Subject: Cargo drone for the brigades, framework tender

Dear design office,

We buy equipment for the country's volunteer rescue brigades. After floods and slides, they need medicines, radios and pumps carried to people whom no vehicle can reach. We want a remotely piloted electric quadcopter that folds for transport, 600 a year.

It must carry 10 kg for 12 minutes. Most loads travel in our supply carton, 264 x 238 x 104 mm, which must stay put when the aircraft leans 30 degrees. The pilot needs a view ahead and down to the landing spot, also at night.

It rides in a van beside other gear, so folded it may take 1 m by 1 m of floor and 750 mm of height. Ready to fly, it must fit a clearing with no more than 2.5 m across the rotors. Two people carry it over rough ground, so keep it under 17 kg with its battery but without load. One person should have it ready in two minutes without tools, and change the battery by hand.

It works outdoors, in rain, from -20 to 50 °C.

Bids are scored mainly on price, and our ceiling is 7,500 euros with one battery. Repairs count too: a depot volunteer with hand tools must be able to change a broken propeller blade or a whole arm.

We know you as a builder of small aircraft with a plastics and light-metal trade behind you. You have no carbon laminating shop, and your assembly team is eight people. Please plan within that.

Kind regards,
Equipment purchasing, Civil Protection

**Design reasoning**

**What 10 kg for 12 minutes asks**

I start from a guess of 14.5 kg for the aircraft with its battery, so 24.5 kg in the air, or 60 N per rotor in hover. I want more than twice the weight in lift for gusts, and set full thrust at 14 kg, or 137 N, per rotor. That gives 56 / 24.5 = 2.3.

The span limit decides the rotors. Hover power falls as the propeller grows: at the same lift, a 22 inch one needs 30/22, or 36% more, than a 30 inch one. I take 30 inch (762 mm) with the motors 1,393 mm apart on the diagonal. Over the discs that is 1,393 + 762 = 2,155 mm, and neighbouring tips pass 985 - 762 = 223 mm apart.

I estimate 2,700 W in hover. Twelve minutes take 540 Wh, and a 44.4 V, 16 Ah pack holds 710 Wh. With 22 inch propellers the same 540 Wh would last under nine minutes.

Each propeller needs about 2.2 N m at 2,500 rpm in hover and 4.9 N m at 3,840 rpm at full thrust. An 81 x 20 mm outrunner stator gives 2.6 N m rated and 5.2 N m peak, so it drives directly, with no gearbox to buy or grease. At 100 rpm/V it would run to 4,440 rpm unloaded. But at 220 A some 30 mΩ in pack and leads cost 660 rpm, and the windings more, so full thrust needs a well charged pack at least. What a half-empty one lifts has to be worked out, and may ask for another winding. Two 12 x 24 x 6 bearings carry the shaft.

**Getting two metres into a van**

Arms that fold downward would take the least floor. But the motor's axis would end about 84 mm above the ground, and the 343 mm blades would strike it unless someone turned each pair up first. I fold sideways instead, on vertical pins 258 mm out and 29 mm to the side. Lift then acts along the pin and doesn't try to open the joint. At 125° each arm lies beside the next arm's hinge, where a moulded clip holds it. The motors come to rest 308 mm from the middle one way and 265 mm the other.

A rigid propeller reaches 381 mm both ways from there, so with the skids square to the 1 m space one end would always stick out of it. Each blade therefore folds on an 8 mm pin, held at both ends between a hub and a strap. Spin throws it straight.

For the lock I compare an over-centre latch with a screwed sleeve. The latch is quicker, but pulls at one spot and wears loose. The joint sees 137 N x 438 mm = 60 N m, so I want it closed all round. Two threaded half shells, one on each side of the joint, meet in a barrel round the tube. The sleeve goes on with four turns of 6 mm, and its cone draws them together.

**Arms, centre and legs**

The arm tubes are bought carbon, 40 mm outside and 37 inside. The worst section is the stub at its inner fork bolt: 137 N x 492 mm = 67 N m on about 1,430 mm³ gives 47 MPa, or some 140 at the hole's edge, where woven carbon bears about 500. Aluminium of the same size would carry that too, but adds some 110 g per arm. Plain round tube suits a shop without laminating, but it can turn in its clamps. Dowels at the root and pegs in the motor pod keep the rotors upright.

The price ceiling decides the centre. A moulded carbon body would be lighter, but it needs the laminating shop we lack. I use two laser-cut 6061 plates, 2.28 mm thick and 47 mm apart, with the stubs held between them. The eight clamp halves are slices of one 6063 extrusion. A green ASA canopy and lower shell keep the weather off.

The hinge forks, cuffs, clips and tube joints are glass-filled nylon mouldings. At 2,400 of each kind a year, a mould pays. They get draft and even walls, and the hinge's pivot holes are drilled afterwards. The blades are moulded in PPS with 40% glass, 2,400 of each hand, where laid-up carbon would break the price. The pod's halves are die-cast A380, with fins under the speed controller. Hub and strap carry the blades' pull, about 1.9 kN each by estimate, and are milled from 7075.

For a heavy landing I allow 3 g, or 180 N per leg. The legs splay 21°, so 65 N acts across each. At the cross rail, 312 mm up the leg, that is 20 N m, and a 22.2 x 1.2 mm aluminium tube sees 51 MPa. One leg landing alone would see 204, and 6061-T6 yields at 240, so that needs a drop test at full weight. Legs, skids and rails are sawn stock tube.

**Battery, carton and leads**

The pack could sit on top, but two of the folded blade pairs reach over the canopy's edge there. I hang it under the belly in a bent 5052 tray. To keep the legs short it is flat, 276 x 196 x 48 mm, which means a pack made for us. It slides in from the tail, and one buckle holds it.

The carton stands on a plate below, with 107 mm of height for its 104. Near its top the legs leave 7 mm on each side. Two straps drawn to 150 N press it down with 600 N. With friction at 0.3 they and the weight hold about 200 N, against 49 N in a 30° lean.

Hover draws 61 A, and the four controllers at their 55 A limit draw 220 A. The main plug is good for 110 A, and 300 A for seconds. Two heavy leads feed a distribution board with a socket for each arm. Each arm's three leads run inside the tubes, stacked along the pivot's direction so that all bend alike at 21 mm radius. Folding takes up 46 mm, which lies as a long coil in the outer tube. The motors' windings and magnets, the avionics, the receiver and a tilting camera with four lamps, two ahead and two down, are bought; the speed controllers and the distribution board are our own boards. The satellite receivers stand on masts, away from the heavy currents.

**Building and mending it**

Arms, motors and legs are built on the bench, so the team can work side by side. With 250 working days a year, eight people have 3.3 person-days per aircraft; whether that is enough has to be worked out. The board and avionics go on the bottom plate, then the four stubs and the top plate. Shell, landing gear and tray follow from below. The outer arms are pinned on, their leads plugged in under the canopy, and the canopy shuts before the propellers go on.

To change an arm, a volunteer opens the canopy, unplugs the leads, frees two rubber grips and takes out one pin. A blade comes off after two strap screws. The motor's phases part at a plug as the pod opens, so nobody solders.

**Check against the brief**

- 10 kg in the supply carton: to be tested, since the rails' joints hold on the legs by grip, which creep in the nylon loosens; they may need pegs like the skid joints'. A carton true to size fits, with 3 mm above it less 1.2 for the strap, but a bulging one won't go in. So the rails must come down, by as much as packed cartons bulge, which we have to ask the buyer. It should stand centred. Set 54 mm forward, it moves the balance 22 mm and loads the front motors some 4% more.
- 30° lean: met, if the straps are drawn to their 150 N. Even a friction of 0.1 would then hold 68 N against the 49.
- 12 minutes: to be tested. It uses 76% of the pack on paper. Hover power grows with the loaded weight to the power of 1.5, which makes that 79% at 15.1 kg and 88% at the full 17, but a cold pack gives less: at -20 °C about two thirds, which is too little. It must start warm, and a heater for it isn't in the model yet.
- 2.5 m across: met, 2,155 mm.
- Folded size: met, about 0.7 x 0.9 m and 647 mm high, with each pair of blades laid inward or along the side. Their pins don't lock them there, and a pair that points outward leaves the square. So four soft hook-and-loop ties, 500 mm long, come with the aircraft, and each holds one pair to its own arm. They are orange, so that none is left on, and their removal counts in the two minutes. The parachute, too, must fit below 750 mm.
- Under 17 kg: 14.5 kg by first estimate, and about 15.1 when the pieces are added up, with 40 g for the ties. Both pass, but without the parachute, so the aircraft must be weighed with it. Loaded it comes to 25.1 kg, and up to 27 with the parachute, which matters if an operating rule draws its line at 25; the buyer must tell us which rule applies.
- Two minutes, no tools: to be tested. The arms can't be opened fully one at a time, because each is blocked until the arm in its own clip has swung clear.
- Battery by hand: met, with one plug and one buckle.
- View ahead and down: met by day with the carton centred, as the camera tilts 85° down, though tray and carton fill the rear of that picture. At night: met. Two fixed lamps shine forward and would leave the landing spot dark, so two more shine down, with their beams' middle 5 mm ahead of the tray and 11 mm ahead of the carton. At 150 lm each in a 90° cone they give 1.6 lux from 10 m up. A full moon gives about 0.3, and the camera needs 0.01.
- Rain and -20 to 50 °C: to be tested. Seals shut the shell round the arms and legs, and the pods, but the canopy only laps over its lip, and air is drawn through the varnished windings.
- Depot repairs: met for a blade and for the arm outside its hinge. A broken stub or fork means opening the centre frame. We supply these bonded and drilled as one spare, so that hand tools do.
- 7,500 euros: not costed yet, which must be done before we bid. Bought tube, sawn profiles, moulded blades and direct drive serve it; the special pack and the parachute work against it.

Some weak spots remain. Four rotors leave nothing in reserve if one stops, and a safe way down is missed. A parachute with its own battery must be added, and must stop the other rotors as it fires. Its size, its seat on the frame and the height it needs to open have to be worked out. It may take the 1.9 kg left below 17, and nobody may stand beneath the aircraft where it flies too low for one. The arms have no fuses, since a blown one would drop the aircraft; the controllers limit their own current. A short in the leads escapes them, and with some 30 mΩ in pack and leads it draws about 1,500 A. The pack's protection cuts it off at 300 A, above the 220 A of the controllers. In the air that drops the aircraft too, so only the parachute answers it. Running rotors have no stop button, only the transmitter and the plug. Against a start while someone loads or unplugs, a safety button with a lamp sits above the plug. The flight controller locks the rotors whenever they stop on the ground, and only a press on the button frees them; in the air it ignores the button. After a delivery, whoever unloads must therefore press it, or the aircraft can't fly home. A picture card under the cargo strap tells them to press once the load is off, then to walk round, well clear, to 10 m ahead of the nose. The pilot starts only when the camera shows them there. On the ground a lost link stops them too. The nylon hinge is the most heavily worked piece of the arm, and its stress isn't shown. It must be calculated for damp nylon at 50 °C, with creep and fatigue, and the hinge needs a proof load before the first flight.

The model that follows doesn't have the parachute, the pack's heater, the ties or the picture card yet. Next:

1. Before release: size and test the parachute, and test safety button and cut-off.
2. Also before release: weigh again, with parachute, heater and ties.

design.py (build123d, millimetres) builds the pieces and their assembly, and ends with product, the parts list, where each made piece names the folder of its shop programs. Its other words: bodies: what moves as one, the first standing still; joins: how the copies of a body hold; joints: a tree, each at 0 in the pose drawn; stops: copies that meet at the end of a range; cables: drawn only; order: each copy with the way it comes from, and how far; show: about six seconds of the product at work; bends: pressed aside as the other moves; carries: the load of its use; yearly: how many are made in a year; spec: the ratings, loads, sizes and flows of such a product; drives: what moves each axis; tools: tool points with their payload; balances: it walks, flies, swims or balances. Part 1 of 3:

FILE: design.py
"""Folding delivery quadcopter for 10 kg of cargo. +x is the nose; it stands folded, as it is carried."""
import functools
import math

from build123d import *


INCH = 25.4
LOW = (Align.CENTER, Align.CENTER, Align.MIN)
CLEAR = {3: 3.4, 4: 4.5, 5: 5.5}
DRAFT = 0.6

# Skeleton. Along an arm, x runs outward from the middle of the aircraft and z from the plane of the tubes.
ARM_Z = 522
ARM_ANGLES = (-45, 45, 135, 225)
ARM_NAMES = ("front right", "front left", "rear left", "rear right")
HANDS = (1, -1, 1, -1)  # 1 turns anticlockwise from above
REACH = 1393 / 2
PIVOT_X, PIVOT_Y = 258, 29
FOLD = 125
SLEEVE_AT = (149, 107, 185, 167)  # each sleeve's mouth, from the pivot
BLADES_TO = (238, 31, 57, 183)  # the heading of each folded pair
BLADES_CLOSE = (4.6, 4.6, 3.5, 3.5)

# Shells
BODY_HALF, BODY_CORNER, BODY_ROUND = 137, 162, 8
SHELL_WALL, SHELL_DRAFT = 2.2, 2
CANOPY_H, CANOPY_CROWN, CANOPY_EDGE = 56, 600, 7
BELLY_H, BELLY_EDGE = 41, 9
BAND_END, BAND_HALF, BAND_RAMP, BAND_STEP = 132, 56, 10, 16
BAND_TOP, BAND_CROWN = 57, 350
BELLY_BAND, BELLY_BAND_CROWN = 40, 4000
LIP_H = 2
COLLAR_D, COLLAR_T = 58, 7
COLLAR_RING = 2.4  # the depth of its O-ring's seat
PORT_Y, PORT_Z = 25, 5
CAMERA_Z, CAMERA_SCREW_Y, LAMP_Y = -19, 24, 36
AERIAL_X, SIDE_HOLE_Z = (-22, 22), -14
GROMMET_D = 11  # a satellite disc's plug passes the hole
WINDOW, WINDOW_R, WINDOW_IN, SEAL_T = (56, 49), 10, 3, 6  # round each leg socket, shut by foam
SMA_D, SMA_PITCH, SMA_HOLE, SMA_STEM, SMA_NUT = INCH / 4, INCH / 36, 6.5, 5, 1.7  # SMA bulkhead, 1/4-36
LEAD_Y, LEAD_Z, LEAD_D, MAST_LEAD_D = 24, -16, 6.5, 3
MAST_LEAD_AT = 70

# Centre frame
PLATE_T, PLATE_GAP = 2.28, 47
PLATE_HALF, PLATE_END, PLATE_CORNER = 129, 124, 154
HATCH_HALF = 72
CLAMP_FROM, CLAMP_TO, CLAMP_HALF, CLAMP_WALL, CLAMP_GAP = 99, 159.4, 29, 1.6, 0.4
CLAMP_CELLS = [(9, 19.4), (20.8, CLAMP_HALF - CLAMP_WALL)]  # the bolts run between the outer wall and a web
CLAMP_BOLT_X, CLAMP_BOLT_Y = (106, 148), 24.5
PINCH_X, PINCH_Y, PINCH_Z, PINCH_HEAD = 127, 24, 8, 6
ROOT_DOWEL, DOWEL_PLAY = (4, 6), 0.05  # it clocks the stub, and with it the hinge's axis
SPACER_D, SPACER_WALL = 5 / 16 * INCH, 1.6
BOARD_SIZE, BOARD_T, BOARD_LIFT, BOARD_POST = 96, 2, 6, 38
BOARD_CORNER, PLUG, PLUG_BACK = 56, (27, 15.6, 8.2), 2.5  # a mated XT60, which ends just behind its pins
MAIN_PADS, AUX_AT = (-26, 12), (20, 0)
SENSOR_X, SENSOR, SENSOR_BORE = -113, (12, 24, 16), 8
LEAD_HOLE, PLUG_HOLE, PLUG_PIN, BOARD_HOLE = 5.4, 2.7, (40.5, 3.6), 3.2
TRAY_T, TRAY_LIFT, TRAY_ARM, TRAY_HALF = 2, 20, 88, 22
BATTERY, BATTERY_R = (276, 196, 48), 6  # 710 Wh in 2.6 litres: three stacks of four cells, each 75 x 170 x 11, and a bay of 45 for the protection
CRADLE_T, CRADLE_R, CRADLE_HALF, CRADLE_DROP = 1.21, 1.5, 100, 50
CRADLE_TAIL, CRADLE_LIP, HANGER_HALF, HANGER_TAB = -124, 14, 36, 118
HANGER_SCREWS = [(x, y) for x in (-24, 24) for y in (-110, 110)]
STRAP_UP, STRAP_W, STRAP_T, BATTERY_PAD = 30, 20, 1.2, 3
STRAP_EYE_X, STRAP_EYE = -27, (3, 22)
BUCKLE, TAIL_SIDE = (32, 30, 9), 55  # the buckle lies to one side of the main plug, the charger's socket to the other
MAIN_PINS, MAIN_PIN_D, MAIN_PLUG_Z, MAIN_PLUG_SIZE = (-10, 10), 8, 10, (14, 40, 16)

# Tubes and hinge; x from the pivot, but the stub's start from the middle of the aircraft
TUBE_D, TUBE_BORE = 40, 37
TUBE_R = TUBE_D / 2
STUB_FROM, STUB_END = 97, -5
ARM_FROM, ARM_END = 4, -51  # the end is measured from the rotor
SOCKET_FROM, SOCKET_TO, SOCKET_R = -62, -3, 23
HINGE_R, HINGE_FULL = 24, 8  # the tongue's wall swells from the socket's
EAR_IN, EAR_OUT, EAR_END, EAR_REACH = 20.3, 24.5, 12, 42
EAR_ROOT, EAR_FOOT, DECK_END = 8, 22, 27  # the ears run out into the tongue with a radius
TONGUE_CORE, TONGUE_CORE_DEPTH = (-2, 20), 9.5
FORK_BOLTS, TUBE_SCREWS = (-54, -26), (28, 46)
CUFF_SCREWS, CUFF_SEAT, TUBE_SEAT = (11, 23), HINGE_R + 0.2, TUBE_R - 0.25  # each head lies on a flat
CUFF_PIN, CUFF_PIN_AT = (4, 40), (17, 15)  # ISO 8750; it ties both knuckles to the tube's wall, between the liner's bosses
LINER_TO, LINER_LIP, LINER_WALL, LINER_FLAT, LINER_BOSS, LINER_ROUND = 51, 1.5, 1.6, 11.2, 7.5, 2.5
KNUCKLE_R, KNUCKLE_IN, KNUCKLE_OUT, KNUCKLE_END = 11.5, 15, 19.3, 27
KNUCKLE_ARC, KNUCKLE_FOOT = (50, 210), 12
PIN_D, BUSH_D, BUSH_FLANGE = 8, 10, 1
THREAD_R, THREAD_PITCH, THREAD_FROM, THREAD_TURNS, THREAD_CREST, THREAD_ANGLE = HINGE_R + 1.5, 6, 33, 4, 2.1, 30
NOSE_FROM, NOSE_TO, NOSE_R = 62, 80, HINGE_R - 1.5
SLEEVE_D, SLEEVE_L, SLEEVE_LOCKED = 57, 58, 32  # the cones meet with 4 of travel in hand
SLEEVE_PLAY, SLEEVE_THREAD, SLEEVE_RELIEF, SLEEVE_LIP = 0.2, 29, 39, 52
RING_AT, RING_GROOVE, RING_R = 55, 2.5, 21.7
GRIP_T, GRIP_SLIT, SQUEEZE = 3, 0.4, 0.88
GRIP_AT, GRIP_MOUTH, GRIP_OUT = STUB_FROM + 4, STUB_END - 1, -116  # from the middle, the pivot and the rotor
LOOM_Y, LOOM_PITCH = 8, 7  # the leads lie one over the other along the pivot, so that all bend alike at R21 and take up 46
ARM_LEADS = [((LOOM_Y, LOOM_PITCH), 5), ((LOOM_Y, -LOOM_PITCH), 5), ((LOOM_Y, 0), 3.2)]  # plus, minus and command, each in braided sleeving
CLIP_AT, CLIP_W, CLIP_WALL = (2, -36), 20, 1.4
# Each jaw tapers from its root and bends 2.0, an even strain of 0.85%. The arm pulls out at 35 N: twice what it weighs on the clip when the aircraft lies on its side
CLIP_JAW, CLIP_TIP, CLIP_BACK, CLIP_PRESS, CLIP_WRAP, CLIP_ROOT = 2.8, 1.5, 2, 0.1, 25, 132

# Pod; z from the tube's axis
POD_R, POD_WALL, DECK_Z, FLOOR_Z = 44, 2.5, 12, -18
NECK_END, NECK_R, NECK_GAP = -88, 23, 0.8
NECK_SCREWS = [(x, y) for x in (-80, -69) for y in (-27, 27)]
NECK_EAR, NECK_CHEEK = 6.5, 10
NECK_SEAT_END = ARM_END + 1.5  # the tube's seat runs out into the cup
NECK_PEG_X, PEG_D, PEG_H = -72, 4, 2.2  # a peg in each half clocks the rotor's axis and keeps the pod on its tube
CUP_R, CUP_ANGLES = 38, (-55, 55)
GASKET_T, GASKET_W, LIMITER_D = 2, 3.7, 5  # squeezed to the limiters' 1.6
FIN_PITCH, FIN_T, FIN_Z = 6, 2.2, -24
ESC_T, ESC_LIFT, ESC_PAD, ESC_PAD_GAP = 1.6, 2.6, 1, 0.85
ESC_EDGE = [(36.5, 14.8), (2.7, 38.5), (-7, 38.5), (-19, 34.2), (-28, 27.5), (-36, 21.5), (-41.5, 19.5)]  # its left half
ESC_SCREWS = [(x, side * y) for x, y in ((-25.5, 24), (26, 16.5)) for side in (-1, 1)]
ESC_SUPPLY, ESC_SIGNAL, ESC_LAMP = -25.5, (-16.5, 23), (8.6, -27.8)  # where its sockets stand
SINK_X, SINK = 2.5, (37, 50)  # the floor rises under the transistors
POD_LAMP_X, POD_LAMP_D = 35.5, 7
PHASE_X, PHASE_D, PHASE_PITCH, PHASE_HOLE, PHASE_SLOT = 31, 4.2, 6.5, 3, (14, 26.5)
PHASE_PLUG, PHASE_SHROUD, PHASE_NOSE = (8.5, 21, 24), 13, 8  # a mated MR60, which the pod's halves close and part
MOTOR_D, RING_FROM, RING_TO, RING_BORE, CAP_Z = 88, 14.5, 41, 85.4, 45
# The slots under the cap's disc are a fan: in hover it draws 2 litres a second in under the ring and through the windings, whose 85 W then raise them 37 C
VENTS, VENT_W, VENT_FROM, CAP_DISC = 12, 7 / 16 * INCH, 27, 1.6
STATOR_D, STATOR_BORE, STATOR_FROM, STATOR_H, AIR_GAP = 81, 44, 17.5, 20, 0.3
PILOT_D, CARRIER_PCD = 28, 35
SHAFT_D, BEARING_D, BEARING_W, BEARING_LAND = 12, 24, 6, 15.8  # 6901
BEARING_Z = (11, STATOR_FROM + STATOR_H - BEARING_W)
SHAFT_HEAD, SHAFT_HEAD_H, END_WASHER, WAVE_GAP = 16, 2.5, 2, 0.8
RACE_SPACER_D, RACE_SPACER_BORE = 15, 12.1

# Propeller, 30 inch
PROP_R, PROP_PITCH = 15 * INCH, 9.5 * INCH
# The chord stands steeper than the pitch, and lift turns it back by 1.2 degrees at most: 6.2 kg at 2500 rpm and 2.2 N m, 14 kg at 3840 and 4.9 N m
CAMBER, CHORD_ANGLE = 0.055, 5
HUB_T, HUB_PCD, HUB_END_R = 5, 31, 12
BLADE_X, POST_X, POST_D = 38, 21.5, 9
ROOT_R, ROOT_T, BLADE_PIN = 11.5, 8, 8
ROOT_HEEL = 11.1  # the flat where the gate is cut off
EYE_GROOVE_R, EYE_GROOVE_W, EYE_WEB = 8.5, 1.6, 3.6
SHOULDER_R, SHOULDER_X, SHOULDER_T, BLADE_SWING = 17.5, 14, 4.5, 97  # a shoulder meets the hub's post when the blade has swung this far either way
WASHER_T, BLADE_SPRING = 1, 1
STRAP_RIM, STRAP_H = 4, 6
POST_H = BLADE_SPRING + 2 * WASHER_T + ROOT_T
BLADE_Z = CAP_Z + HUB_T + BLADE_SPRING + WASHER_T + ROOT_T / 2
# From the pivot: station, leading edge, trailing edge, thickness, rise, and the share of the full pitch
BLADE_ROWS = [(0, 10.5, -10.5, 5.7, 0, 0), (14, 11, -11.5, 5.6, 0, 0), (30, 13, -19, 5.3, 0.8, 0.3), (52, 17, -35, 4.8, 3.5, 0.8), (78, 19, -46, 4.5, 5.5, 1), (110, 20, -44, 4.2, 6.5, 1),
              (160, 18, -37, 3.7, 7, 1), (220, 16, -27, 3, 8, 1), (285, 11, -19, 2.2, 9, 1), (328, 6, -14, 1.6, 9.7, 1), (PROP_R - BLADE_X, 0, -11, 1.2, 10, 1)]

# Landing gear
FOAM_D, FOAM_L = 44, 100
SKID_D, SKID_L, SKID_Y, SKID_Z = 13 / 16 * INCH, 506, 294, FOAM_D / 2
FOAM_BORE = 20  # stretched over the skid
LEG_D, LEG_X, SPLAY, GEAR_WALL = 7 / 8 * INCH, 67, 21, 1.2
TEE_WALL, TEE_HALF, TEE_TOP, TEE_EAR, TEE_GAP, LEG_FROM = 2.6, 16.5, 48, 3.2, 0.3, 22
TEE_SCREWS, TEE_HEELS = [(-16.5, 42), (16.5, 42)], [(-9, -13.6), (9, -13.6)]
TEE_STEP, HEEL_D = 4.3, 6.4  # under the skid the joint steps up the outer side, which leaves the foam 5 to give before a tee meets the ground
TEE_MIDDLE, TEE_PILOT, TEE_GRIP = 16, 2.1, 7
TEE_PEG = 33  # a peg in each half keeps the leg in
RAIL_D, RAIL_END, RAIL_SOCKET, RAIL_BOLT, BAND_H = 5 / 8 * INCH, 16, 31, 24, 13
RAIL_TEE_SCREWS = [(16.5, -5), (16.5, 5)]
CARGO_Z, CARGO_T, CARGO_HALF_X, CARGO_HALF_Y, CARGO_SCREW_Y = 324, 3, 80, 165, 142
RAIL_SLEEVE = INCH / 4  # it takes the cargo screw's force through the rail
# Two straps drawn to 150 N press the load on the plate with 600 N more than its weight: at a friction of 0.3 it holds 210 N, against 49 N in a 30 degree lean
CARGO_STRAP_X, CARGO_STRAP_W, CARGO_SLOT = 40, 25, 6
FOOT_T, FOOT_L, FOOT_WALL, FOOT_BOLT = 6, 42, 3, 33  # the leg sockets
FOOT_RIM = 6.5  # from each bolt to the flange's edge
FOOT_BORE, FOOT_SEAT, FOOT_THROAT = 22.4, 7, 17  # the leg stands on a shoulder, and the bond takes up the tube's 0.1 either way
CARTON = (264, 238, 104)

# Masts
MAST_X, MAST_ARMS, MAST_D = 178, (0, 2), 4
MAST_CLAMP_T, MAST_FOOT, MAST_TOP = 9.5, 31, 112
DISC_D, DISC_H = 62, 13
DISC_NUB, DISC_HEADING = 6, 20  # the sleeve where its lead leaves


def tan(angle):
    return math.tan(math.radians(angle))


def polar(r, angle):
    return r * math.cos(math.radians(angle)), r * math.sin(math.radians(angle))


def turned(x, y, angle):
    c, s = polar(1, angle)
    return c * x - s * y, s * x + c * y


def square_on(pcd):
    return [polar(pcd / 2, a) for a in (45, 135, 225, 315)]


def leg_y(z):
    return SKID_Y - (z - SKID_Z) * tan(SPLAY)


PLATE_Z = PLATE_GAP / 2 + PLATE_T
FOOT_Y = leg_y(ARM_Z - PLATE_Z)
LEG_SPAN = math.hypot(SKID_Y - FOOT_Y, ARM_Z - PLATE_Z - SKID_Z)
LEG_TOP = LEG_SPAN - FOOT_SEAT
RAIL_Z = CARGO_Z - CARGO_T - RAIL_D / 2
RAIL_Y = leg_y(RAIL_Z)
QUARTERS = [(1, -1), (1, 1), (-1, 1), (-1, -1)]
# Two root clamp bolts and one spacer bolt reach down into each leg socket
OUTER_BOLTS = [turned(x, CLAMP_BOLT_Y, 45) for x in CLAMP_BOLT_X]
SPACER_AT = (2 * LEG_X - OUTER_BOLTS[1][0], OUTER_BOLTS[1][1])
FOOT_HOLES = [(side * (x - LEG_X), y - FOOT_Y) for x, y in OUTER_BOLTS for side in (1, -1)]
SOCKET_BOLTS = [(a * x, b * y) for a, b in QUARTERS for x, y in (*OUTER_BOLTS, SPACER_AT)]
FRAME_BOLTS = [(a * y, b * x) for a, b in QUARTERS for x, y in OUTER_BOLTS]
CRADLE_END = BATTERY[0] / 2 + BATTERY_PAD
PLUG_R = PLUG_PIN[0] - PLUG_BACK + PLUG[0] / 2
PHASE_PINS = [(PHASE_X, side * PHASE_PITCH) for side in (-1, 0, 1)]
CUP_SCREWS = [polar(CUP_R, a) for a in CUP_ANGLES]
BOARD_POSTS = [polar(BOARD_POST, a) for a in (0, 90, 180, 270)]
# The clip stands square to the folded tube of the arm before it
CLIP_TURN = FOLD - 180
NEXT_PIVOT = turned(PIVOT_X, PIVOT_Y, -90)
CLIP_L = turned(NEXT_PIVOT[0] - PIVOT_X - CLIP_AT[0], NEXT_PIVOT[1] - CLIP_AT[1], -CLIP_TURN)[0] + PIVOT_Y


# ---------------------------------------------------------------- shared features

def lathe(outline, axis=Axis.Z):
    """A solid of revolution: (radius, height) about Z, or (x, radius) about X."""
    with BuildPart() as part:
        with BuildSketch(Plane.XZ if axis == Axis.Z else Plane.XY):
            Polygon(*outline, align=None)
        revolve(axis=axis)
    return part.part


def rod(d, start, end):
    start, end = Vector(start), Vector(end)
    return Solid.make_cylinder(d / 2, (end - start).length, Plane(start, z_dir=end - start))


def slab(x, y, z):
    """A block between pairs of limits."""
    return Solid.make_box(x[1] - x[0], y[1] - y[0], z[1] - z[0], Plane((x[0], y[0], z[0])))


def post(at, d, z_from, z_to, draft):
    """A boss or core pin, d across at z_from and narrowing toward z_to."""
    height = abs(z_to - z_from)
    return Solid.make_cone(d / 2, d / 2 - height * tan(draft), height, Plane((*at, z_from), z_dir=(0, 0, z_to - z_from)))


def prism(outline, plane, low, high):
    """A polygon on the plane, run from low to high along its normal."""
    with BuildPart() as part:
        with BuildSketch(plane.offset(low)):
            Polygon(*outline, align=None)
        extrude(amount=high - low, dir=plane.z_dir)
    return part.part


def pad(size, radius, at, z_from, z_to, draft):
    """A round-cornered lug that narrows from z_from toward z_to."""
    shrink = abs(z_to - z_from) * tan(draft)
    with BuildPart() as part:
        for z, less in ((z_from, 0), (z_to, shrink)):
            with BuildSketch(Plane((*at, z))):
                RectangleRounded(size[0] - 2 * less, size[1] - 2 * less, radius - less)
        loft()
    return part.part


def tube(d, bore, length):
    return lathe([(bore / 2, 0), (d / 2, 0), (d / 2, length), (bore / 2, length)])


# ---------------------------------------------------------------- shells

def octagon(half_x, half_y, corner, radius):
    a, b = corner * math.sqrt(2) - half_y, corner * math.sqrt(2) - half_x
    with BuildSketch() as sketch:
        Polygon((half_x, -b), (half_x, b), (a, half_y), (-a, half_y), (-half_x, b), (-half_x, -b), (-a, -half_y), (a, -half_y), align=None)
        fillet(sketch.vertices(), radius)
    return sketch.sketch


def band_section(y, grow, top, crown, edge):
    """The arch of the sunken middle band, from nose to tail."""
    end, radius = BAND_END + grow, crown + grow
    x = end
    for _ in range(5):
        z = top - crown + math.sqrt(radius ** 2 - x ** 2)
        x = end - z * tan(SHELL_DRAFT)
    foot = end + 5 * tan(SHELL_DRAFT)
    with BuildSketch(Plane.XZ.offset(-y)) as sketch:
        with BuildLine():
            Polyline((-x, z), (-foot, -5), (foot, -5), (x, z))
            ThreePointArc((x, z), (0, top + grow), (-x, z))
        make_face()
        fillet(sketch.vertices().sort_by(Axis.Y)[-2:], edge + grow)
    return sketch.sketch


@functools.cache
def shell_form(canopy, inset):
    """The outer body of the canopy or lower shell, rim on z = 0 and crown up, less inset all round."""
    top, crown, edge = (BAND_TOP, BAND_CROWN, CANOPY_EDGE) if canopy else (BELLY_BAND, BELLY_BAND_CROWN, BELLY_EDGE)
    half = BAND_HALF + inset * tan(math.degrees(math.atan2(BAND_STEP, BAND_RAMP)) / 2)
    stations = [(BODY_HALF + 10, BAND_STEP), (half + BAND_RAMP, BAND_STEP), (half, 0)]
    stations = [(-y, grow) for y, grow in stations] + stations[::-1]
    sections = [band_section(y, grow - inset, top, crown, edge) for y, grow in stations]
    plan = octagon(BODY_HALF - inset, BODY_HALF - inset, BODY_CORNER - inset, BODY_ROUND + 4 - inset)
    with BuildPart() as form:
        extrude(plan, CANOPY_H + 5 if canopy else BELLY_H - inset, taper=SHELL_DRAFT)
        if canopy:
            with Locations((0, 0, CANOPY_H - CANOPY_CROWN)):
                Sphere(CANOPY_CROWN - inset, rotation=(90, 0, 0), mode=Mode.INTERSECT)
        fillet(form.faces().sort_by(Axis.Z)[-1].edges(), edge - inset)
        loft(sections, ruled=True, mode=Mode.INTERSECT)
    return form.part


def rim_plan(inset):
    return shell_form(False, inset).faces().sort_by(Axis.Z)[0]


def arm_notches():
    return [rod(TUBE_D + 1, (*polar(BODY_CORNER - 8, a), 0), (*polar(BODY_CORNER + 4, a), 0)) for a in ARM_ANGLES]


def collar_holes():
    return [((*turned(BODY_CORNER + 1, y, a), PORT_Z), (*polar(-1, a), 0), CLEAR[3]) for a in ARM_ANGLES for y in (-PORT_Y, PORT_Y)]


def wall_at(half, z):
    return half - abs(z) * tan(SHELL_DRAFT)


def shell_holes():
    """Mouth, direction and size of each hole in the lower shell's walls."""
    nose = [((BAND_END + 1, y, CAMERA_Z), (-1, 0, 0), d) for y, d in ((-CAMERA_SCREW_Y, CLEAR[3]), (0, 6), (CAMERA_SCREW_Y, CLEAR[3]))]
    side = [((x, BODY_HALF + 1, SIDE_HOLE_Z), (0, -1, 0), d) for x, d in (*((x, SMA_HOLE) for x in AERIAL_X), (-MAST_LEAD_AT, GROMMET_D))]
    tail = [((-BAND_END - 1, y, z), (1, 0, 0), d) for y, z, d in ((-LEAD_Y, LEAD_Z, GROMMET_D), (0, CAMERA_Z, 6), (LEAD_Y, LEAD_Z, GROMMET_D))]
    return [*nose, ((BODY_HALF + 1, -MAST_LEAD_AT, SIDE_HOLE_Z), (-1, 0, 0), GROMMET_D), *side, *tail]


def drilled(holes, depth):
    return [rod(d, at, Vector(at) + Vector(way) * depth) for at, way, d in holes]


def make_canopy(holes=True):
    with BuildPart() as canopy:
        add(shell_form(True, 0))
        add(shell_form(True, SHELL_WALL), mode=Mode.SUBTRACT)
        extrude(rim_plan(SHELL_WALL / 2), LIP_H + 0.2, dir=(0, 0, 1), mode=Mode.SUBTRACT)  # rebate for the lip
        add(arm_notches(), mode=Mode.SUBTRACT)
        if holes:
            add(drilled(collar_holes(), 6), mode=Mode.SUBTRACT)
    return canopy.part


def socket_windows():
    """Openings through which the leg sockets go in."""
    return [pad(WINDOW, WINDOW_R, (a * LEG_X, b * (FOOT_Y - WINDOW_IN)), -BELLY_H - 1, -PLATE_Z, 1) for a, b in QUARTERS]


def make_socket_seal():
    """It fills a window round the socket's barrel."""
    barrel_y, barrel_d = WINDOW_IN + (BELLY_H - SEAL_T / 2 - PLATE_Z) * tan(SPLAY) - 0.2, LEG_D + 2 * FOOT_WALL
    with BuildPart() as seal:
        with BuildSketch():
            RectangleRounded(WINDOW[0] + 1, WINDOW[1] + 1, WINDOW_R + 0.5)
            with Locations((0, barrel_y)):
                SlotCenterToCenter(2, barrel_d, rotation=90, mode=Mode.SUBTRACT)
                RectangleRounded(2 * FOOT_PAD, 9, 1.5, mode=Mode.SUBTRACT)
        extrude(amount=SEAL_T)
    return seal.part


def hanger_holes():
    return [post(at, 5, -BELLY_H, -PLATE_Z, 1) for at in HANGER_SCREWS]


def make_lower_shell(holes=True):
    outer, room = (shell_form(False, inset).rotate(Axis.X, 180) for inset in (0, SHELL_WALL))
    floor = -BELLY_H + SHELL_WALL
    with BuildPart() as shell:
        add(outer)
        extrude(rim_plan(SHELL_WALL / 2 + 0.15), LIP_H, dir=(0, 0, 1))
        extrude(rim_plan(SHELL_WALL), LIP_H, dir=(0, 0, 1), mode=Mode.SUBTRACT)
        add(room, mode=Mode.SUBTRACT)
        add([post(at, 9.5, floor - 0.5, -PLATE_Z, 1) for at in HANGER_SCREWS])
        add(hanger_holes() + arm_notches() + socket_windows(), mode=Mode.SUBTRACT)
        if holes:
            add(drilled(shell_holes(), 7), mode=Mode.SUBTRACT)
    return shell.part


def collar_cores():
    """The bore with the seat of its O-ring, the groove that hollows it from behind, and the screw holes."""
    r, bore = COLLAR_D / 2, TUBE_R + 0.2
    seat = lathe([(0, 0), (RING_R, 0), (RING_R - 0.05, COLLAR_RING), (bore + 0.1, COLLAR_RING), (bore, COLLAR_T), (0, COLLAR_T)])
    groove = lathe([(RING_R + 1.8, 0), (r - 2.2, 0), (r - 2.5, COLLAR_T - 2.4), (RING_R + 2, COLLAR_T - 2.4)])
    return [seat, groove, *(post((y, PORT_Z), CLEAR[3] + 0.15, 0, COLLAR_T, DRAFT) for y in (-PORT_Y, PORT_Y))]


def make_root_collar():
    bore, groove, *holes = collar_cores()
    with BuildPart() as collar:
        add(post((0, 0), COLLAR_D, 0, COLLAR_T, 2))
        fillet(collar.edges().sort_by(Axis.Z)[-1], 1.2)
        add([bore, groove], mode=Mode.SUBTRACT)
        add([post((y, PORT_Z), 6.2, COLLAR_T - 1, 0, 1) for y in (-PORT_Y, PORT_Y)])
        add(holes, mode=Mode.SUBTRACT)
    return collar.part


# ---------------------------------------------------------------- centre frame

def frame_plate(extra):
    outline = octagon(PLATE_HALF, PLATE_HALF, PLATE_CORNER, 6)
    with BuildSketch() as plan:
        add(outline)
        with Locations((-PLATE_END - 20, 0), (PLATE_END + 20, 0)):  # set back behind the shells' sunken band
            RectangleRounded(40, 2 * (BAND_HALF + 18), 16, mode=Mode.SUBTRACT)
    with BuildPart() as plate:
        extrude(plan.sketch, PLATE_T)
        with BuildSketch():
            with Locations(SOCKET_BOLTS + FRAME_BOLTS):
                Circle(CLEAR[4] / 2)
            add(extra)
        extrude(amount=PLATE_T, mode=Mode.SUBTRACT)
    return plate.part


def make_bottom_plate():
    with BuildSketch() as holes:
        with Locations(HANGER_SCREWS):
            Circle(CLEAR[4] / 2)
        with Locations(BOARD_POSTS):
            Circle(CLEAR[3] / 2)
        with Locations((-82, 0), (82, 0)):
            RectangleRounded(50, 44, 8)
        with Locations((0, -74), (0, 74)):
            RectangleRounded(44, 32, 8)
    return frame_plate(holes.sketch)


def make_top_plate():
    hatch = octagon(HATCH_HALF + 18, HATCH_HALF + 18, HATCH_HALF + 8, 8)
    with BuildSketch() as holes:
        add(hatch)
        with Locations(HANGER_SCREWS):
            Circle(4.5)  # the driver reaches the hanger screws
    return frame_plate(holes.sketch)


def root_clamp_section():
    top = PLATE_GAP / 2
    with BuildSketch() as section:
        with Locations((0, CLAMP_GAP)):
            Rectangle(2 * CLAMP_HALF, top - CLAMP_GAP, align=(Align.CENTER, Align.MIN))
        with BuildSketch(mode=Mode.SUBTRACT) as voids:
            for start, end in CLAMP_CELLS:
                with Locations([(side * (start + end) / 2, (top - CLAMP_WALL + PINCH_Z) / 2) for side in (-1, 1)]):
                    Rectangle(end - start, top - CLAMP_WALL - PINCH_Z)
            Circle(TUBE_R + CLAMP_WALL, mode=Mode.SUBTRACT)
            fillet(voids.vertices(), 0.8)
        Circle(TUBE_R, mode=Mode.SUBTRACT)
    return section.sketch


def make_root_clamp():
    section = root_clamp_section()
    length = CLAMP_TO - CLAMP_FROM
    with BuildPart() as clamp:
        extrude(Plane.YZ * section, length)
        split(bisect_by=Plane((length, 0, 0), z_dir=(1, 0, tan(SHELL_DRAFT))), keep=Keep.BOTTOM)  # the shells' walls bear on this end
        add([rod(CLEAR[4], (x - CLAMP_FROM, y, 0), (x - CLAMP_FROM, y, PLATE_GAP)) for x in CLAMP_BOLT_X for y in (-CLAMP_BOLT_Y, CLAMP_BOLT_Y)], mode=Mode.SUBTRACT)
        add([rod(3, (length - 10, y, PORT_Z), (length, y, PORT_Z)) for y in (-PORT_Y, PORT_Y)], mode=Mode.SUBTRACT)  # M3, into the bolt hole
        x = PINCH_X - CLAMP_FROM  # two halves pinch the tube, each with one screw into the other's thread
        add([rod(d, (x, y, PINCH_Z), (x, y, z)) for y, z, d in ((PINCH_Y, PLATE_GAP, PINCH_HEAD), (PINCH_Y, 0, CLEAR[3]), (-PINCH_Y, 0, 3))], mode=Mode.SUBTRACT)
        add(rod(ROOT_DOWEL[0] - 0.02, (x, 0, 0), (x, 0, PLATE_GAP)), mode=Mode.SUBTRACT)
    return clamp.part


def make_plate_spacer():
    return tube(SPACER_D, SPACER_D - 2 * SPACER_WALL, PLATE_GAP)


def make_avionics_tray():
    with BuildPart() as tray:
        with BuildSketch() as plan:
            Rectangle(2 * TRAY_ARM, 2 * TRAY_HALF)
            Rectangle(2 * TRAY_HALF, 2 * TRAY_ARM)
            fillet(plan.vertices(), 5)
            with Locations(BOARD_POSTS):
                Circle(CLEAR[3] / 2, mode=Mode.SUBTRACT)
        extrude(amount=TRAY_T)
    return tray.part


def make_distribution_board():
    outline = octagon(BOARD_SIZE / 2, BOARD_SIZE / 2, BOARD_CORNER, 2)
    with BuildPart() as board:
        extrude(outline, BOARD_T)
        leads = [(MAIN_PADS[0], side * MAIN_PADS[1]) for side in (1, -1)]
        pins = [turned(PLUG_PIN[0], side * PLUG_PIN[1], a) for a in ARM_ANGLES for side in (1, -1)]
        for places, d in ((BOARD_POSTS, BOARD_HOLE), (leads, LEAD_HOLE), (pins, PLUG_HOLE)):
            with Locations([(*at, BOARD_T) for at in places]):
                Hole(d / 2)
    return board.part


def cradle_openings():
    """The windows in the floor."""
    with BuildSketch() as openings:
        with GridLocations(56, 92, 4, 2):
            RectangleRounded(40, 68, 8)
    return openings.sketch


def make_battery_tray():
    """A channel hung under the lower shell, underside on z = 0, with a stop at the nose and an eye for the strap in each hanger"""
    t, half, end = CRADLE_T, CRADLE_HALF, CRADLE_END
    with BuildSketch(Plane.YZ) as section:
        Polygon((-half - t, 0), (half + t, 0), (half + t, CRADLE_DROP - t), (HANGER_TAB, CRADLE_DROP - t), (HANGER_TAB, CRADLE_DROP), (half, CRADLE_DROP), (half, t),
                (-half, t), (-half, CRADLE_DROP), (-HANGER_TAB, CRADLE_DROP), (-HANGER_TAB, CRADLE_DROP - t), (-half - t, CRADLE_DROP - t), align=None)
        for corners, radius in (([(half, t), (half + t, CRADLE_DROP - t)], CRADLE_R), ([(half + t, 0), (half, CRADLE_DROP)], CRADLE_R + t)):
            fillet([v for v in section.vertices() if any(math.dist((abs(v.X), v.Y), c) < 0.01 for c in corners)], radius)
    with BuildSketch(Plane.XZ) as stop:
        Polygon((end - 5, 0), (end + t, 0), (end + t, CRADLE_LIP), (end, CRADLE_LIP), (end, t), (end - 5, t), align=None)
        for corner, radius in (((end, t), CRADLE_R), ((end + t, 0), CRADLE_R + t)):
            fillet([v for v in stop.vertices() if math.dist((v.X, v.Y), corner) < 0.01], radius)
    openings = cradle_openings()
    with BuildPart() as tray:
        extrude(section.sketch.moved(Pos(CRADLE_TAIL, 0, 0)), end - 4 - CRADLE_TAIL, dir=(1, 0, 0))
        add([slab(x, (-HANGER_TAB, HANGER_TAB), (CRADLE_LIP, CRADLE_DROP)) for x in ((CRADLE_TAIL, -HANGER_HALF), (HANGER_HALF, end))], mode=Mode.SUBTRACT)
        extrude(stop.sketch, HANGER_HALF, both=True)
        with BuildSketch():
            add(openings)
            with Locations(HANGER_SCREWS):
                Circle(CLEAR[4] / 2)
        extrude(amount=CRADLE_DROP, mode=Mode.SUBTRACT)
        with BuildSketch(Plane.XZ):
            with Locations((STRAP_EYE_X, STRAP_UP)):
                RectangleRounded(*STRAP_EYE, 1)
        extrude(amount=HANGER_TAB, both=True, mode=Mode.SUBTRACT)
    return tray.part


# ---------------------------------------------------------------- arm hinge

def thread_band(r_in, r_out, crest, turns):
    """A trapezoidal ridge about Z that starts on +X at z = 0 and is crest wide at r_out."""
    foot = crest + 2 * (r_out - r_in) * tan(THREAD_ANGLE / 2)
    with BuildPart() as band:
        with BuildLine() as path:
            Helix(THREAD_PITCH, THREAD_PITCH * turns, HINGE_R)
        with BuildSketch(Plane.XZ):
            Polygon((r_in, -foot / 2), (r_out, -crest / 2), (r_out, crest / 2), (r_in, foot / 2), align=None)
        sweep(path=path.line, is_frenet=True)
    return band.part


def half_threads(side):
    """The half turns of the lock thread on the cuff's (1) or the fork's (-1) side."""
    over = 0.03
    band = thread_band(HINGE_R - 0.4, THREAD_R, THREAD_CREST, 0.5 + 2 * over)
    first = (0 if side > 0 else 0.5) - over
    return [band.moved(Plane.YZ.location * Location((0, 0, THREAD_FROM + (first + n) * THREAD_PITCH), (0, 0, 360 * first - 90))) for n in range(THREAD_TURNS)]


def half_shell(start, bore, side, root=HINGE_R):
    """Half of the threaded, cone-nosed barrel that the sleeve closes."""
    lean = HINGE_R * tan(1)
    barrel = lathe([(start, bore), (NOSE_TO, bore), (NOSE_TO, NOSE_R), (NOSE_FROM, HINGE_R), (HINGE_FULL, HINGE_R), (start, root)], Axis.X).rotate(Axis.X, 90 - side * 90 + 180)
    ridges = half_threads(side)
    keep = prism([(start, side * 0.1), (NOSE_TO, side * 0.1), (NOSE_TO - lean * 1.2, side * 28), (start + lean * 1.2, side * 28)], Plane.XY, -30, 30)
    with BuildPart() as shell:
        add(barrel)
        add(ridges)
        add(keep, mode=Mode.INTERSECT)
    return shell.part


def fork_deck():
    """The flats above and below the socket, which run out into the pivot's and the clip's ears."""
    cx, cy = CLIP_AT
    with BuildSketch() as plan:
        Polygon((SOCKET_FROM, 0), (SOCKET_FROM + 1, -5), (-14, -6), (cx - 8, cy - 7), (cx + 7, cy - 7), (EAR_END, -18), (DECK_END - 0.1, -5), (DECK_END, -0.1),
                (EAR_FOOT, -0.1), (EAR_END, 1), (EAR_END - 1, EAR_REACH), (-12, EAR_REACH), (-20, 6), (SOCKET_FROM + 1, 5), align=None)
        fillet([v for v in plan.vertices() if abs(v.X - EAR_END) < 0.1], EAR_ROOT)
        fillet([v for v in plan.vertices() if abs(v.Y) > 30], 6)
    drop = 50 * tan(DRAFT)
    tent = [(-50, EAR_OUT - drop), (0, EAR_OUT), (50, EAR_OUT - drop), (50, EAR_IN + drop), (0, EAR_IN), (-50, EAR_IN + drop)]
    roofs = [prism([(y, side * z) for y, z in tent], Plane.YZ, SOCKET_FROM - 1, DECK_END + 1) for side in (1, -1)]
    with BuildPart() as deck:
        add(roofs)
        extrude(plan.sketch, 30, both=True, mode=Mode.INTERSECT)
    return deck.part


def tongue_core():
    """It keeps the wall even where the clip's ears leave the tongue"""
    start, end = TONGUE_CORE
    blank = pad((end - start, TUBE_D), 2.5, ((start + end) / 2, 0), 0, TONGUE_CORE_DEPTH, 1).rotate(Axis.X, 90)
    with BuildPart() as core:
        add(blank)
        fillet(core.faces().sort_by(Axis.Y)[0].edges(), 2)
    return core.part


def fork_bore():
    mouth = TUBE_R + 0.05 + (STUB_END - SOCKET_FROM) * tan(0.5)
    return lathe([(SOCKET_FROM, 0), (SOCKET_FROM, mouth), (STUB_END, TUBE_R + 0.05), (STUB_END, TUBE_R - 1.2), (SOCKET_TO + 1, TUBE_R - 1.4), (SOCKET_TO + 1, 0)], Axis.X)


def open_stop():
    """The ledge in the tongue that the liner's lip meets if the arm is forced past straight"""
    ring = lathe([(SOCKET_TO - 1, TUBE_R - 1.4), (ARM_FROM, TUBE_R - 1.4), (ARM_FROM, TUBE_R + 1), (SOCKET_TO - 1, TUBE_R + 1)], Axis.X)
    return ring & prism([(SOCKET_TO - 1, -22), (ARM_FROM - 0.3, -22), (ARM_FROM - 0.5, -10), (SOCKET_TO - 1, -10)], Plane.XY, -30, 30)


def head_pockets():
    """Room in the tongue for the heads of the tube's screws as the arm swings in"""
    with BuildPart() as pockets:
        with BuildSketch(Plane.XZ.offset(TUBE_SEAT + 1.85)):
            with Locations([(x + 1.2, 0) for x in TUBE_SCREWS]):
                SlotOverall(9, 6.2)
        extrude(amount=-4, taper=-3)
    return pockets.part.solids()


def make_hinge_fork(holes=True):
    tongue, deck, bore, stop = half_shell(SOCKET_TO - 2, TUBE_R + 0.1, -1, SOCKET_R), fork_deck(), fork_bore(), open_stop()
    pockets = [*head_pockets(), tongue_core()]
    face = prism([(SOCKET_FROM + 0.5, -30), (SOCKET_TO + 0.5, -30), (SOCKET_TO - 0.5, 30), (SOCKET_FROM + 0.5, 30), (SOCKET_FROM, 0)], Plane.XY, -30, 30)
    with BuildPart() as fork:
        add(rod(2 * SOCKET_R, (SOCKET_FROM, 0, 0), (SOCKET_TO + 1, 0, 0)))
        add(face, mode=Mode.INTERSECT)
        add(tongue)
        add(deck)
        add(stop)
        add(bore, mode=Mode.SUBTRACT)
        add(pockets, mode=Mode.SUBTRACT)
        if holes:
            add([rod(d, (*at, -30), (*at, 30)) for at, d in (((0, PIVOT_Y), PIN_D), (CLIP_AT, CLEAR[4]), *(((x, 0), CLEAR[4]) for x in FORK_BOLTS))], mode=Mode.SUBTRACT)
    return fork.part


CUFF_NOTCH = [(EAR_END + 1.5, KNUCKLE_FOOT), (EAR_FOOT + 1, 0.1)]  # it clears the roots of the fork's ears


def make_hinge_cuff(holes=True):
    """Bonded to the tube under its thread and cone. The knuckles' roots lie dry, and are pinned"""
    shell = half_shell(ARM_FROM, TUBE_R + 0.1, 1)
    with BuildSketch() as plan:
        with BuildLine():
            nose = CenterArc((0, PIVOT_Y), KNUCKLE_R, *KNUCKLE_ARC)
            Polyline(nose @ 1, (ARM_FROM, KNUCKLE_FOOT), (KNUCKLE_END, KNUCKLE_FOOT), (KNUCKLE_END - 0.5, 20), nose @ 0)
        make_face()
    lean = 30 * tan(DRAFT)
    cheek = [(11, KNUCKLE_IN), (41, KNUCKLE_IN + lean), (41, KNUCKLE_OUT - lean / 3), (11, KNUCKLE_OUT + lean * 2 / 3)]
    cheeks = [prism([(y, side * z) for y, z in cheek], Plane.YZ, -12, KNUCKLE_END + 2) for side in (1, -1)]
    seats = [Solid.make_cone(4.4, 4.2, 3, Plane((x, CUFF_SEAT - 3, 0), z_dir=(0, 1, 0))) for x in CUFF_SCREWS]
    notch = prism([(0, -1), (EAR_FOOT + 1, -1), *CUFF_NOTCH[::-1], (0, KNUCKLE_FOOT)], Plane.XY, -30, 30)
    ear_room = [prism([(0, KNUCKLE_FOOT), CUFF_NOTCH[0], (EAR_END + 2, 30), (0, 30)], Plane.XY, *z) for z in ((KNUCKLE_OUT, 30), (-30, -KNUCKLE_OUT))]
    with BuildPart() as knuckles:
        add(cheeks)
        extrude(plan.sketch, 30, both=True, mode=Mode.INTERSECT)
    with BuildPart() as cuff:
        add(shell)
        add(ear_room, mode=Mode.SUBTRACT)
        add(knuckles.part)
        add(seats)
        add([rod(TUBE_D + 0.2, (ARM_FROM - 10, 0, 0), (KNUCKLE_END + 2, 0, 0)), notch], mode=Mode.SUBTRACT)
        add([rod(CLEAR[3], (x, 15, 0), (x, 30, 0)) for x in CUFF_SCREWS], mode=Mode.SUBTRACT)
        if holes:
            add([rod(d, (*at, -30), (*at, 30)) for at, d in (((0, PIVOT_Y), BUSH_D), (CUFF_PIN_AT, CUFF_PIN[0]))], mode=Mode.SUBTRACT)
    return cuff.part


def bush_outline():
    bore, seat, length = PIN_D / 2 + 0.02, BUSH_D / 2 + 0.025, KNUCKLE_OUT - KNUCKLE_IN
    return [(bore, BUSH_FLANGE - 0.3), (bore + 0.3, BUSH_FLANGE), (7, BUSH_FLANGE), (7, 0), (seat, 0), (seat, 0.4 - length), (seat - 0.3, -length), (bore, -length)]


def make_pivot_bush():
    return lathe(bush_outline())


PIN_SEAT = EAR_OUT - (PIVOT_Y - 5.5) * tan(DRAFT)


def pin_outline():
    """Head above z = 0, a shoulder between the ears' outer faces, and an M5 end behind a relief."""
    r, grip = PIN_D / 2 - 0.01, 2 * PIN_SEAT
    end = [(1.95, -grip), (1.95, -grip - 1.5), (2.5, -grip - 1.5), (2.5, -grip - 8.5), (2, -grip - 9), (0, -grip - 9)]
    return [(0, 2.5), (4.8, 2.5), (5.5, 1.8), (5.5, 0), (r, 0), (r, 0.3 - grip), (r - 0.3, -grip), *end]


PIN_KEY, PIN_SOCKET = 4, 3


def make_pivot_pin():
    outline = pin_outline()
    top = outline[0][1]
    with BuildPart() as pin:
        add(lathe(outline))
        with BuildSketch(Plane.XY.offset(top)):
            RegularPolygon(PIN_KEY / 2, 6, major_radius=False)
        extrude(amount=-PIN_SOCKET, mode=Mode.SUBTRACT)
        add(rod(PIN_KEY + 0.1, (0, 0, top), (0, 0, top - PIN_SOCKET - 1)), mode=Mode.SUBTRACT)
    return pin.part


def sleeve_section():
    """Four ribbed fields between four plain ones."""
    with BuildSketch() as section:
        Circle(SLEEVE_D / 2)
        with Locations([polar(SLEEVE_D / 2 + 0.1, 90 * field + 6 * (n - 4)) for field in range(4) for n in range(9)]):
            Circle(0.9, mode=Mode.SUBTRACT)
    return section.sketch


def nose_r(x):
    return HINGE_R + (NOSE_R - HINGE_R) * (x - NOSE_FROM) / (NOSE_TO - NOSE_FROM)


def sleeve_bore():
    """From the mouth: thread, run-out, the cone that closes the hinge, and the lip with its O-ring groove."""
    minor, major, lip = HINGE_R + SLEEVE_PLAY, THREAD_R + SLEEVE_PLAY + 0.1, TUBE_R + SLEEVE_PLAY
    groove = (RING_AT - RING_GROOVE / 2, RING_AT + RING_GROOVE / 2)
    return [(major, 0), (minor, major - minor), (minor, SLEEVE_THREAD), (major, SLEEVE_THREAD), (major, SLEEVE_RELIEF), (nose_r(SLEEVE_LOCKED + SLEEVE_RELIEF), SLEEVE_RELIEF),
            (nose_r(SLEEVE_LOCKED + SLEEVE_LIP), SLEEVE_LIP), (lip, SLEEVE_LIP), (lip, groove[0]), (RING_R, groove[0]), (RING_R, groove[1]), (lip, groove[1]), (lip, SLEEVE_L)]


SLEEVE_CREST, SLEEVE_CHAMFER = 2.5, 1.2
SLEEVE_START = THREAD_FROM - SLEEVE_LOCKED + THREAD_PITCH / 4  # where the groove crosses +X


def make_lock_sleeve():
    section, r = sleeve_section(), SLEEVE_D / 2
    room = lathe([(0, 0), *sleeve_bore(), (0, SLEEVE_L)])
    groove = thread_band(HINGE_R - 0.2, THREAD_R + SLEEVE_PLAY, SLEEVE_CREST, 1)
    edges = [lathe([(r - SLEEVE_CHAMFER, z), (r + 1, z), (r + 1, z + way * (SLEEVE_CHAMFER + 1))]) for z, way in ((0, 1), (SLEEVE_L, -1))]
    with BuildPart() as sleeve:
        extrude(section, SLEEVE_L)
        add([room, *edges], mode=Mode.SUBTRACT)
        for n in range(-2, 5):
            add(groove.moved(Pos(0, 0, SLEEVE_START + n * THREAD_PITCH)), mode=Mode.SUBTRACT)
    return sleeve.part


CLIP_H = EAR_IN + (-CLIP_AT[1] - 9) * tan(DRAFT)


def clip_outline(z):
    """Seen along the tube, z from its middle: a waisted beam from the bolt at the origin to a jaw that closes past the tube's axis."""
    less = abs(z) * tan(DRAFT)
    r_in, high = TUBE_R - CLIP_PRESS + less, CLIP_H - less
    r_root, r_mid, r_tip = (TUBE_R - CLIP_PRESS + t - less for t in (CLIP_JAW, (CLIP_JAW + CLIP_TIP) / 2, CLIP_TIP))
    tip, heel = 90 - CLIP_WRAP + 2 * less, 93 - CLIP_WRAP - 2 * less
    on = lambda r, a, side: (CLIP_L + polar(r, a)[0], side * polar(r, a)[1])
    with BuildSketch(Plane.XY.offset(z)) as sketch:
        with BuildLine():
            Line((less - 7, -high), (less - 7, high))
            for s in (1, -1):
                lead = [(CLIP_L + 11.5 - less / 3, s * (r_tip + 0.6 - less / 2)), (CLIP_L + 12.4 - 1.6 * less, s * (r_in + 0.8 - 0.7 * less))]
                Line((less - 7, s * high), (9, s * high))
                ThreePointArc((9, s * high), (36, s * (high - 3)), on(r_root, CLIP_ROOT, s))
                ThreePointArc(on(r_root, CLIP_ROOT, s), on(r_mid, 100, s), on(r_tip, heel, s))
                Polyline(on(r_tip, heel, s), *lead, on(r_in, tip, s))
            ThreePointArc(on(r_in, tip, 1), on(r_in, 180, 1), on(r_in, tip, -1))
        make_face()
    return sketch.sketch


def clip_pockets(z):
    """Two cells in each side of the beam, which leave even walls round a middle web."""
    t = CLIP_WALL + (CLIP_W / 2 - abs(z)) * tan(1)
    high, waist, start, rib, end = CLIP_H - t - 0.1, CLIP_H - t - 2.7, 7 - CLIP_WALL + t, 30, CLIP_L - 15
    neck = polar(TUBE_R + CLIP_JAW, CLIP_ROOT)[1] - t - 0.5
    with BuildSketch(Plane.XY.offset(z)) as cells:
        Polygon((start, -high), (rib - t / 2, -waist), (rib - t / 2, waist), (start, high), align=None)
        Polygon((rib + t / 2, -waist), (end - t + CLIP_WALL, -neck), (end - t + CLIP_WALL, neck), (rib + t / 2, waist), align=None)
        with Locations((CLIP_L, 0)):
            Circle(TUBE_R + t + CLIP_BACK - CLIP_WALL, mode=Mode.SUBTRACT)
    return cells.faces().sort_by(Axis.X)


def make_arm_clip(holes=True):
    sections = [clip_outline(z) for z in (-CLIP_W / 2, 0, CLIP_W / 2)]
    cells = [[face.moved(Pos(0, 0, side * z)) for face in clip_pockets(z)] for side in (1, -1) for z in (CLIP_W / 2, CLIP_WALL / 2)]
    window = [pad((14 - 2 * CLIP_WALL, 2 * (CLIP_H - CLIP_WALL)), 1, (0, 0), side * CLIP_W / 2, 0, 1) for side in (1, -1)]
    with BuildPart() as clip:
        loft(sections, ruled=True)
        for mouth, floor in (*zip(*cells[:2]), *zip(*cells[2:])):
            loft([mouth, floor], ruled=True, mode=Mode.SUBTRACT)
        add(window, mode=Mode.SUBTRACT)
        if holes:
            add(rod(CLEAR[4], (0, -30, 0), (0, 30, 0)), mode=Mode.SUBTRACT)
    return clip.part


def make_stub_tube():
    dowel_x = PINCH_X - PIVOT_X
    with BuildPart() as stub:
        add(rod(TUBE_D, (STUB_FROM - PIVOT_X, 0, 0), (STUB_END, 0, 0)))
        add(rod(TUBE_BORE, (STUB_FROM - PIVOT_X, 0, 0), (STUB_END, 0, 0)), mode=Mode.SUBTRACT)
        add([rod(CLEAR[4], (x, 0, -30), (x, 0, 30)) for x in FORK_BOLTS], mode=Mode.SUBTRACT)  # drilled through the fork at assembly
        add(rod(ROOT_DOWEL[0] + DOWEL_PLAY, (dowel_x, 0, -30), (dowel_x, 0, 30)), mode=Mode.SUBTRACT)  # in a jig that holds the fork by its pivot hole
    return stub.part


def liner_screws():
    """Station and side of each: two through the cuff, two through the bare tube."""
    return [(x, 1) for x in CUFF_SCREWS] + [(x, -1) for x in TUBE_SCREWS]


def make_arm_tube():
    start, end, peg = ARM_FROM + LINER_LIP, REACH + ARM_END - PIVOT_X, REACH + NECK_PEG_X - PIVOT_X
    with BuildPart() as arm:
        add(rod(TUBE_D, (start, 0, 0), (end, 0, 0)))
        add(rod(TUBE_BORE, (start, 0, 0), (end, 0, 0)), mode=Mode.SUBTRACT)
        add([rod(CLEAR[3], (x, 0, 0), (x, side * 30, 0)) for x, side in liner_screws()], mode=Mode.SUBTRACT)
        add([rod(6, (x, -TUBE_SEAT, 0), (x, -30, 0)) for x in TUBE_SCREWS], mode=Mode.SUBTRACT)
        add(rod(CUFF_PIN[0], (*CUFF_PIN_AT, -30), (*CUFF_PIN_AT, 30)), mode=Mode.SUBTRACT)  # drilled through the bonded cuff from both sides
        add(rod(PEG_D + DOWEL_PLAY, (peg, 0, -30), (peg, 0, 30)), mode=Mode.SUBTRACT)  # in one jig with the screw holes
    return arm.part

def liner_way(grow=0):
    """The flat-sided way for the leads, which narrows from the mouth."""
    with BuildPart() as way:
        with BuildSketch(Plane.YZ.offset(ARM_FROM)) as section:
            Circle(TUBE_BORE / 2 - LINER_WALL + grow)
            Rectangle(2 * (LINER_FLAT + grow), TUBE_D, mode=Mode.INTERSECT)
            fillet(section.vertices(), 4 + grow)
        extrude(amount=LINER_TO - ARM_FROM, taper=DRAFT)
    return way.part


def make_arm_liner(holes=True):
    """Bonded in the tube's mouth: its lip covers the sawn edge, the leads slide over its round mouth, and its bosses back the wall under the screws"""
    r, lip, floor, way = TUBE_BORE / 2 - 0.08, ARM_FROM + LINER_LIP, LINER_FLAT + LINER_WALL, liner_way()
    body = lathe([(ARM_FROM, 0), (ARM_FROM, TUBE_R - 0.1), (lip, TUBE_R - 0.1), (lip, r), (LINER_TO - 0.6, r), (LINER_TO, r - 0.6), (LINER_TO, 0)], Axis.X)
    start, end = lip + LINER_ROUND, LINER_TO - 2
    hollows = [pad((end - start, TUBE_D), 2, ((start + end) / 2, 0), TUBE_R, floor, 1).rotate(Axis.X, -90 * side) for side in (1, -1)]
    bosses = [post((x, 0), LINER_BOSS, floor - 0.5, TUBE_R, 1).rotate(Axis.X, -90 * side) for x, side in liner_screws()]
    with BuildPart() as liner:
        add(body)
        add(hollows, mode=Mode.SUBTRACT)
        add(bosses)
        add(body, mode=Mode.INTERSECT)
        add(way, mode=Mode.SUBTRACT)
        fillet(liner.faces().sort_by(Axis.X)[0].inner_wires()[0].edges(), LINER_ROUND)
        d, depth = (3, 0) if holes else (2.2, floor)  # cored down to the wall, then drilled through and tapped
        add([rod(d, (x, side * depth, 0), (x, side * TUBE_R, 0)) for x, side in liner_screws()], mode=Mode.SUBTRACT)
    return liner.part


def make_cable_grip():
    """Two hold the leads straight past the fork's bolts, and a third at the pod. It is slit, and goes on after their plugs have passed."""
    with BuildPart() as grip:
        with BuildSketch():
            Circle(TUBE_BORE / 2 + 0.3)
            for at, d in ARM_LEADS:
                with Locations(at):
                    Circle(d * SQUEEZE / 2, mode=Mode.SUBTRACT)
                    Rectangle(TUBE_R, GRIP_SLIT, align=(Align.MIN, Align.CENTER), mode=Mode.SUBTRACT)
        extrude(amount=GRIP_T)
    return grip.part


# ---------------------------------------------------------------- motor pod

def pod_plan(inset, end):
    """The round cup running out into the neck."""
    with BuildSketch() as plan:
        Circle(POD_R - inset)
        with Locations((end / 2, 0)):
            Rectangle(-end, 2 * (NECK_R + 0.5 - inset))
        fillet([v for v in plan.vertices() if end + 1 < v.X < 0], 18 + inset)
    return plan.sketch


def pod_rooms(height):
    """The hollow of the cup, the seat of the tube, and the arch between them."""
    room = pod_plan(POD_WALL, ARM_END)
    with BuildPart() as cup:
        extrude(room, height - POD_WALL, taper=2.5)
        fillet([e for e in cup.faces().sort_by(Axis.Z)[-1].edges() if e.center().X > ARM_END + 1.5], 0.8)
    with BuildPart() as arch:
        add(rod(TUBE_BORE, (ARM_END - 1, 0, 0), (-30, 0, 0)))
        add(post((0, 0), MOTOR_D + 10, 30, -1, 3), mode=Mode.SUBTRACT)
        add(slab((-60, 0), (-30, 30), (-30, 0)), mode=Mode.SUBTRACT)
    seat = prism([(2 * NECK_END, 0), (NECK_SEAT_END, 0), (NECK_SEAT_END - 30 * tan(2), 30), (2 * NECK_END, 30)], Plane.XZ, -40, 40) & rod(TUBE_D, (2 * NECK_END, 0, 0), (0, 0, 0))
    return [cup.part, seat, arch.part]


def pod_half(height):
    """What base and cover share, open toward -z: cup, half neck with its peg, and clamp ears."""
    outer, rooms = pod_plan(0, NECK_END), pod_rooms(height)
    ear_x = (NECK_SCREWS[0][0] + NECK_SCREWS[2][0]) / 2
    ears = pad((21, 2 * NECK_SCREWS[1][1] + 9), 4.5, (ear_x, 0), 0, NECK_EAR, 2)
    ends = prism([(NECK_END, 0), (0, 0), (0, 30), (NECK_END + 30 * tan(2), 30)], Plane.XZ, -40, 40)
    with BuildPart() as neck:
        add(rod(2 * NECK_R, (NECK_END, 0, 0), (-30, 0, 0)))
        add(ends, mode=Mode.INTERSECT)
        add(post((0, 0), MOTOR_D + 5, 30, 0, 2), mode=Mode.SUBTRACT)
    with BuildPart() as half:
        extrude(outer, height, taper=2)
        chamfer([e for e in half.faces().sort_by(Axis.Z)[-1].edges() if e.center().X > NECK_END + 2], 1.5)
        if height > DECK_Z:  # a deep cup runs out into the neck
            add(prism([(2 * NECK_END, NECK_CHEEK), (ARM_END - 11, NECK_CHEEK), (ARM_END - 2, height + 1), (2 * NECK_END, height + 1)], Plane.XZ, -40, 40), mode=Mode.SUBTRACT)
        add([neck.part, ears])
        for room in rooms:
            add(room, mode=Mode.SUBTRACT)
        add([pad((9, 8), 2.5, (CUP_R + 0.8, 0), height - POD_WALL + 0.5, 0, 2).rotate(Axis.Z, a) for a in CUP_ANGLES])
        add(post((NECK_PEG_X, 0), PEG_D + 0.02, TUBE_R + 0.3, TUBE_R - PEG_H, 2))
        add(slab((NECK_END - 1, 50), (-50, 50), (-1, NECK_GAP)), mode=Mode.SUBTRACT)  # the screws close this gap on the tube and the gasket
    return half.part


def deck_openings():
    """The slot for the motor's socket and the cored hole for the carrier's pilot."""
    return [pad(PHASE_SLOT, 5, (PHASE_X, 0), DECK_Z - POD_WALL, DECK_Z, 4), post((0, 0), PILOT_D - 0.6, DECK_Z - POD_WALL, DECK_Z, 4)]


def make_pod_base(machined=True):
    half, openings = pod_half(DECK_Z), deck_openings()
    under = DECK_Z - POD_WALL
    with BuildPart() as base:
        add(half)
        add(openings, mode=Mode.SUBTRACT)
        if machined:
            add([rod(d, (*at, under - 1), (*at, DECK_Z + 1)) for at, d in (((0, 0), PILOT_D), *((at, CLEAR[4]) for at in square_on(CARRIER_PCD)))], mode=Mode.SUBTRACT)
            add([rod(CLEAR[3], (*at, 0), (*at, NECK_EAR)) for at in NECK_SCREWS], mode=Mode.SUBTRACT)
            add([rod(3, (*at, 0), (*at, 8)) for at in CUP_SCREWS], mode=Mode.SUBTRACT)
    return base.part
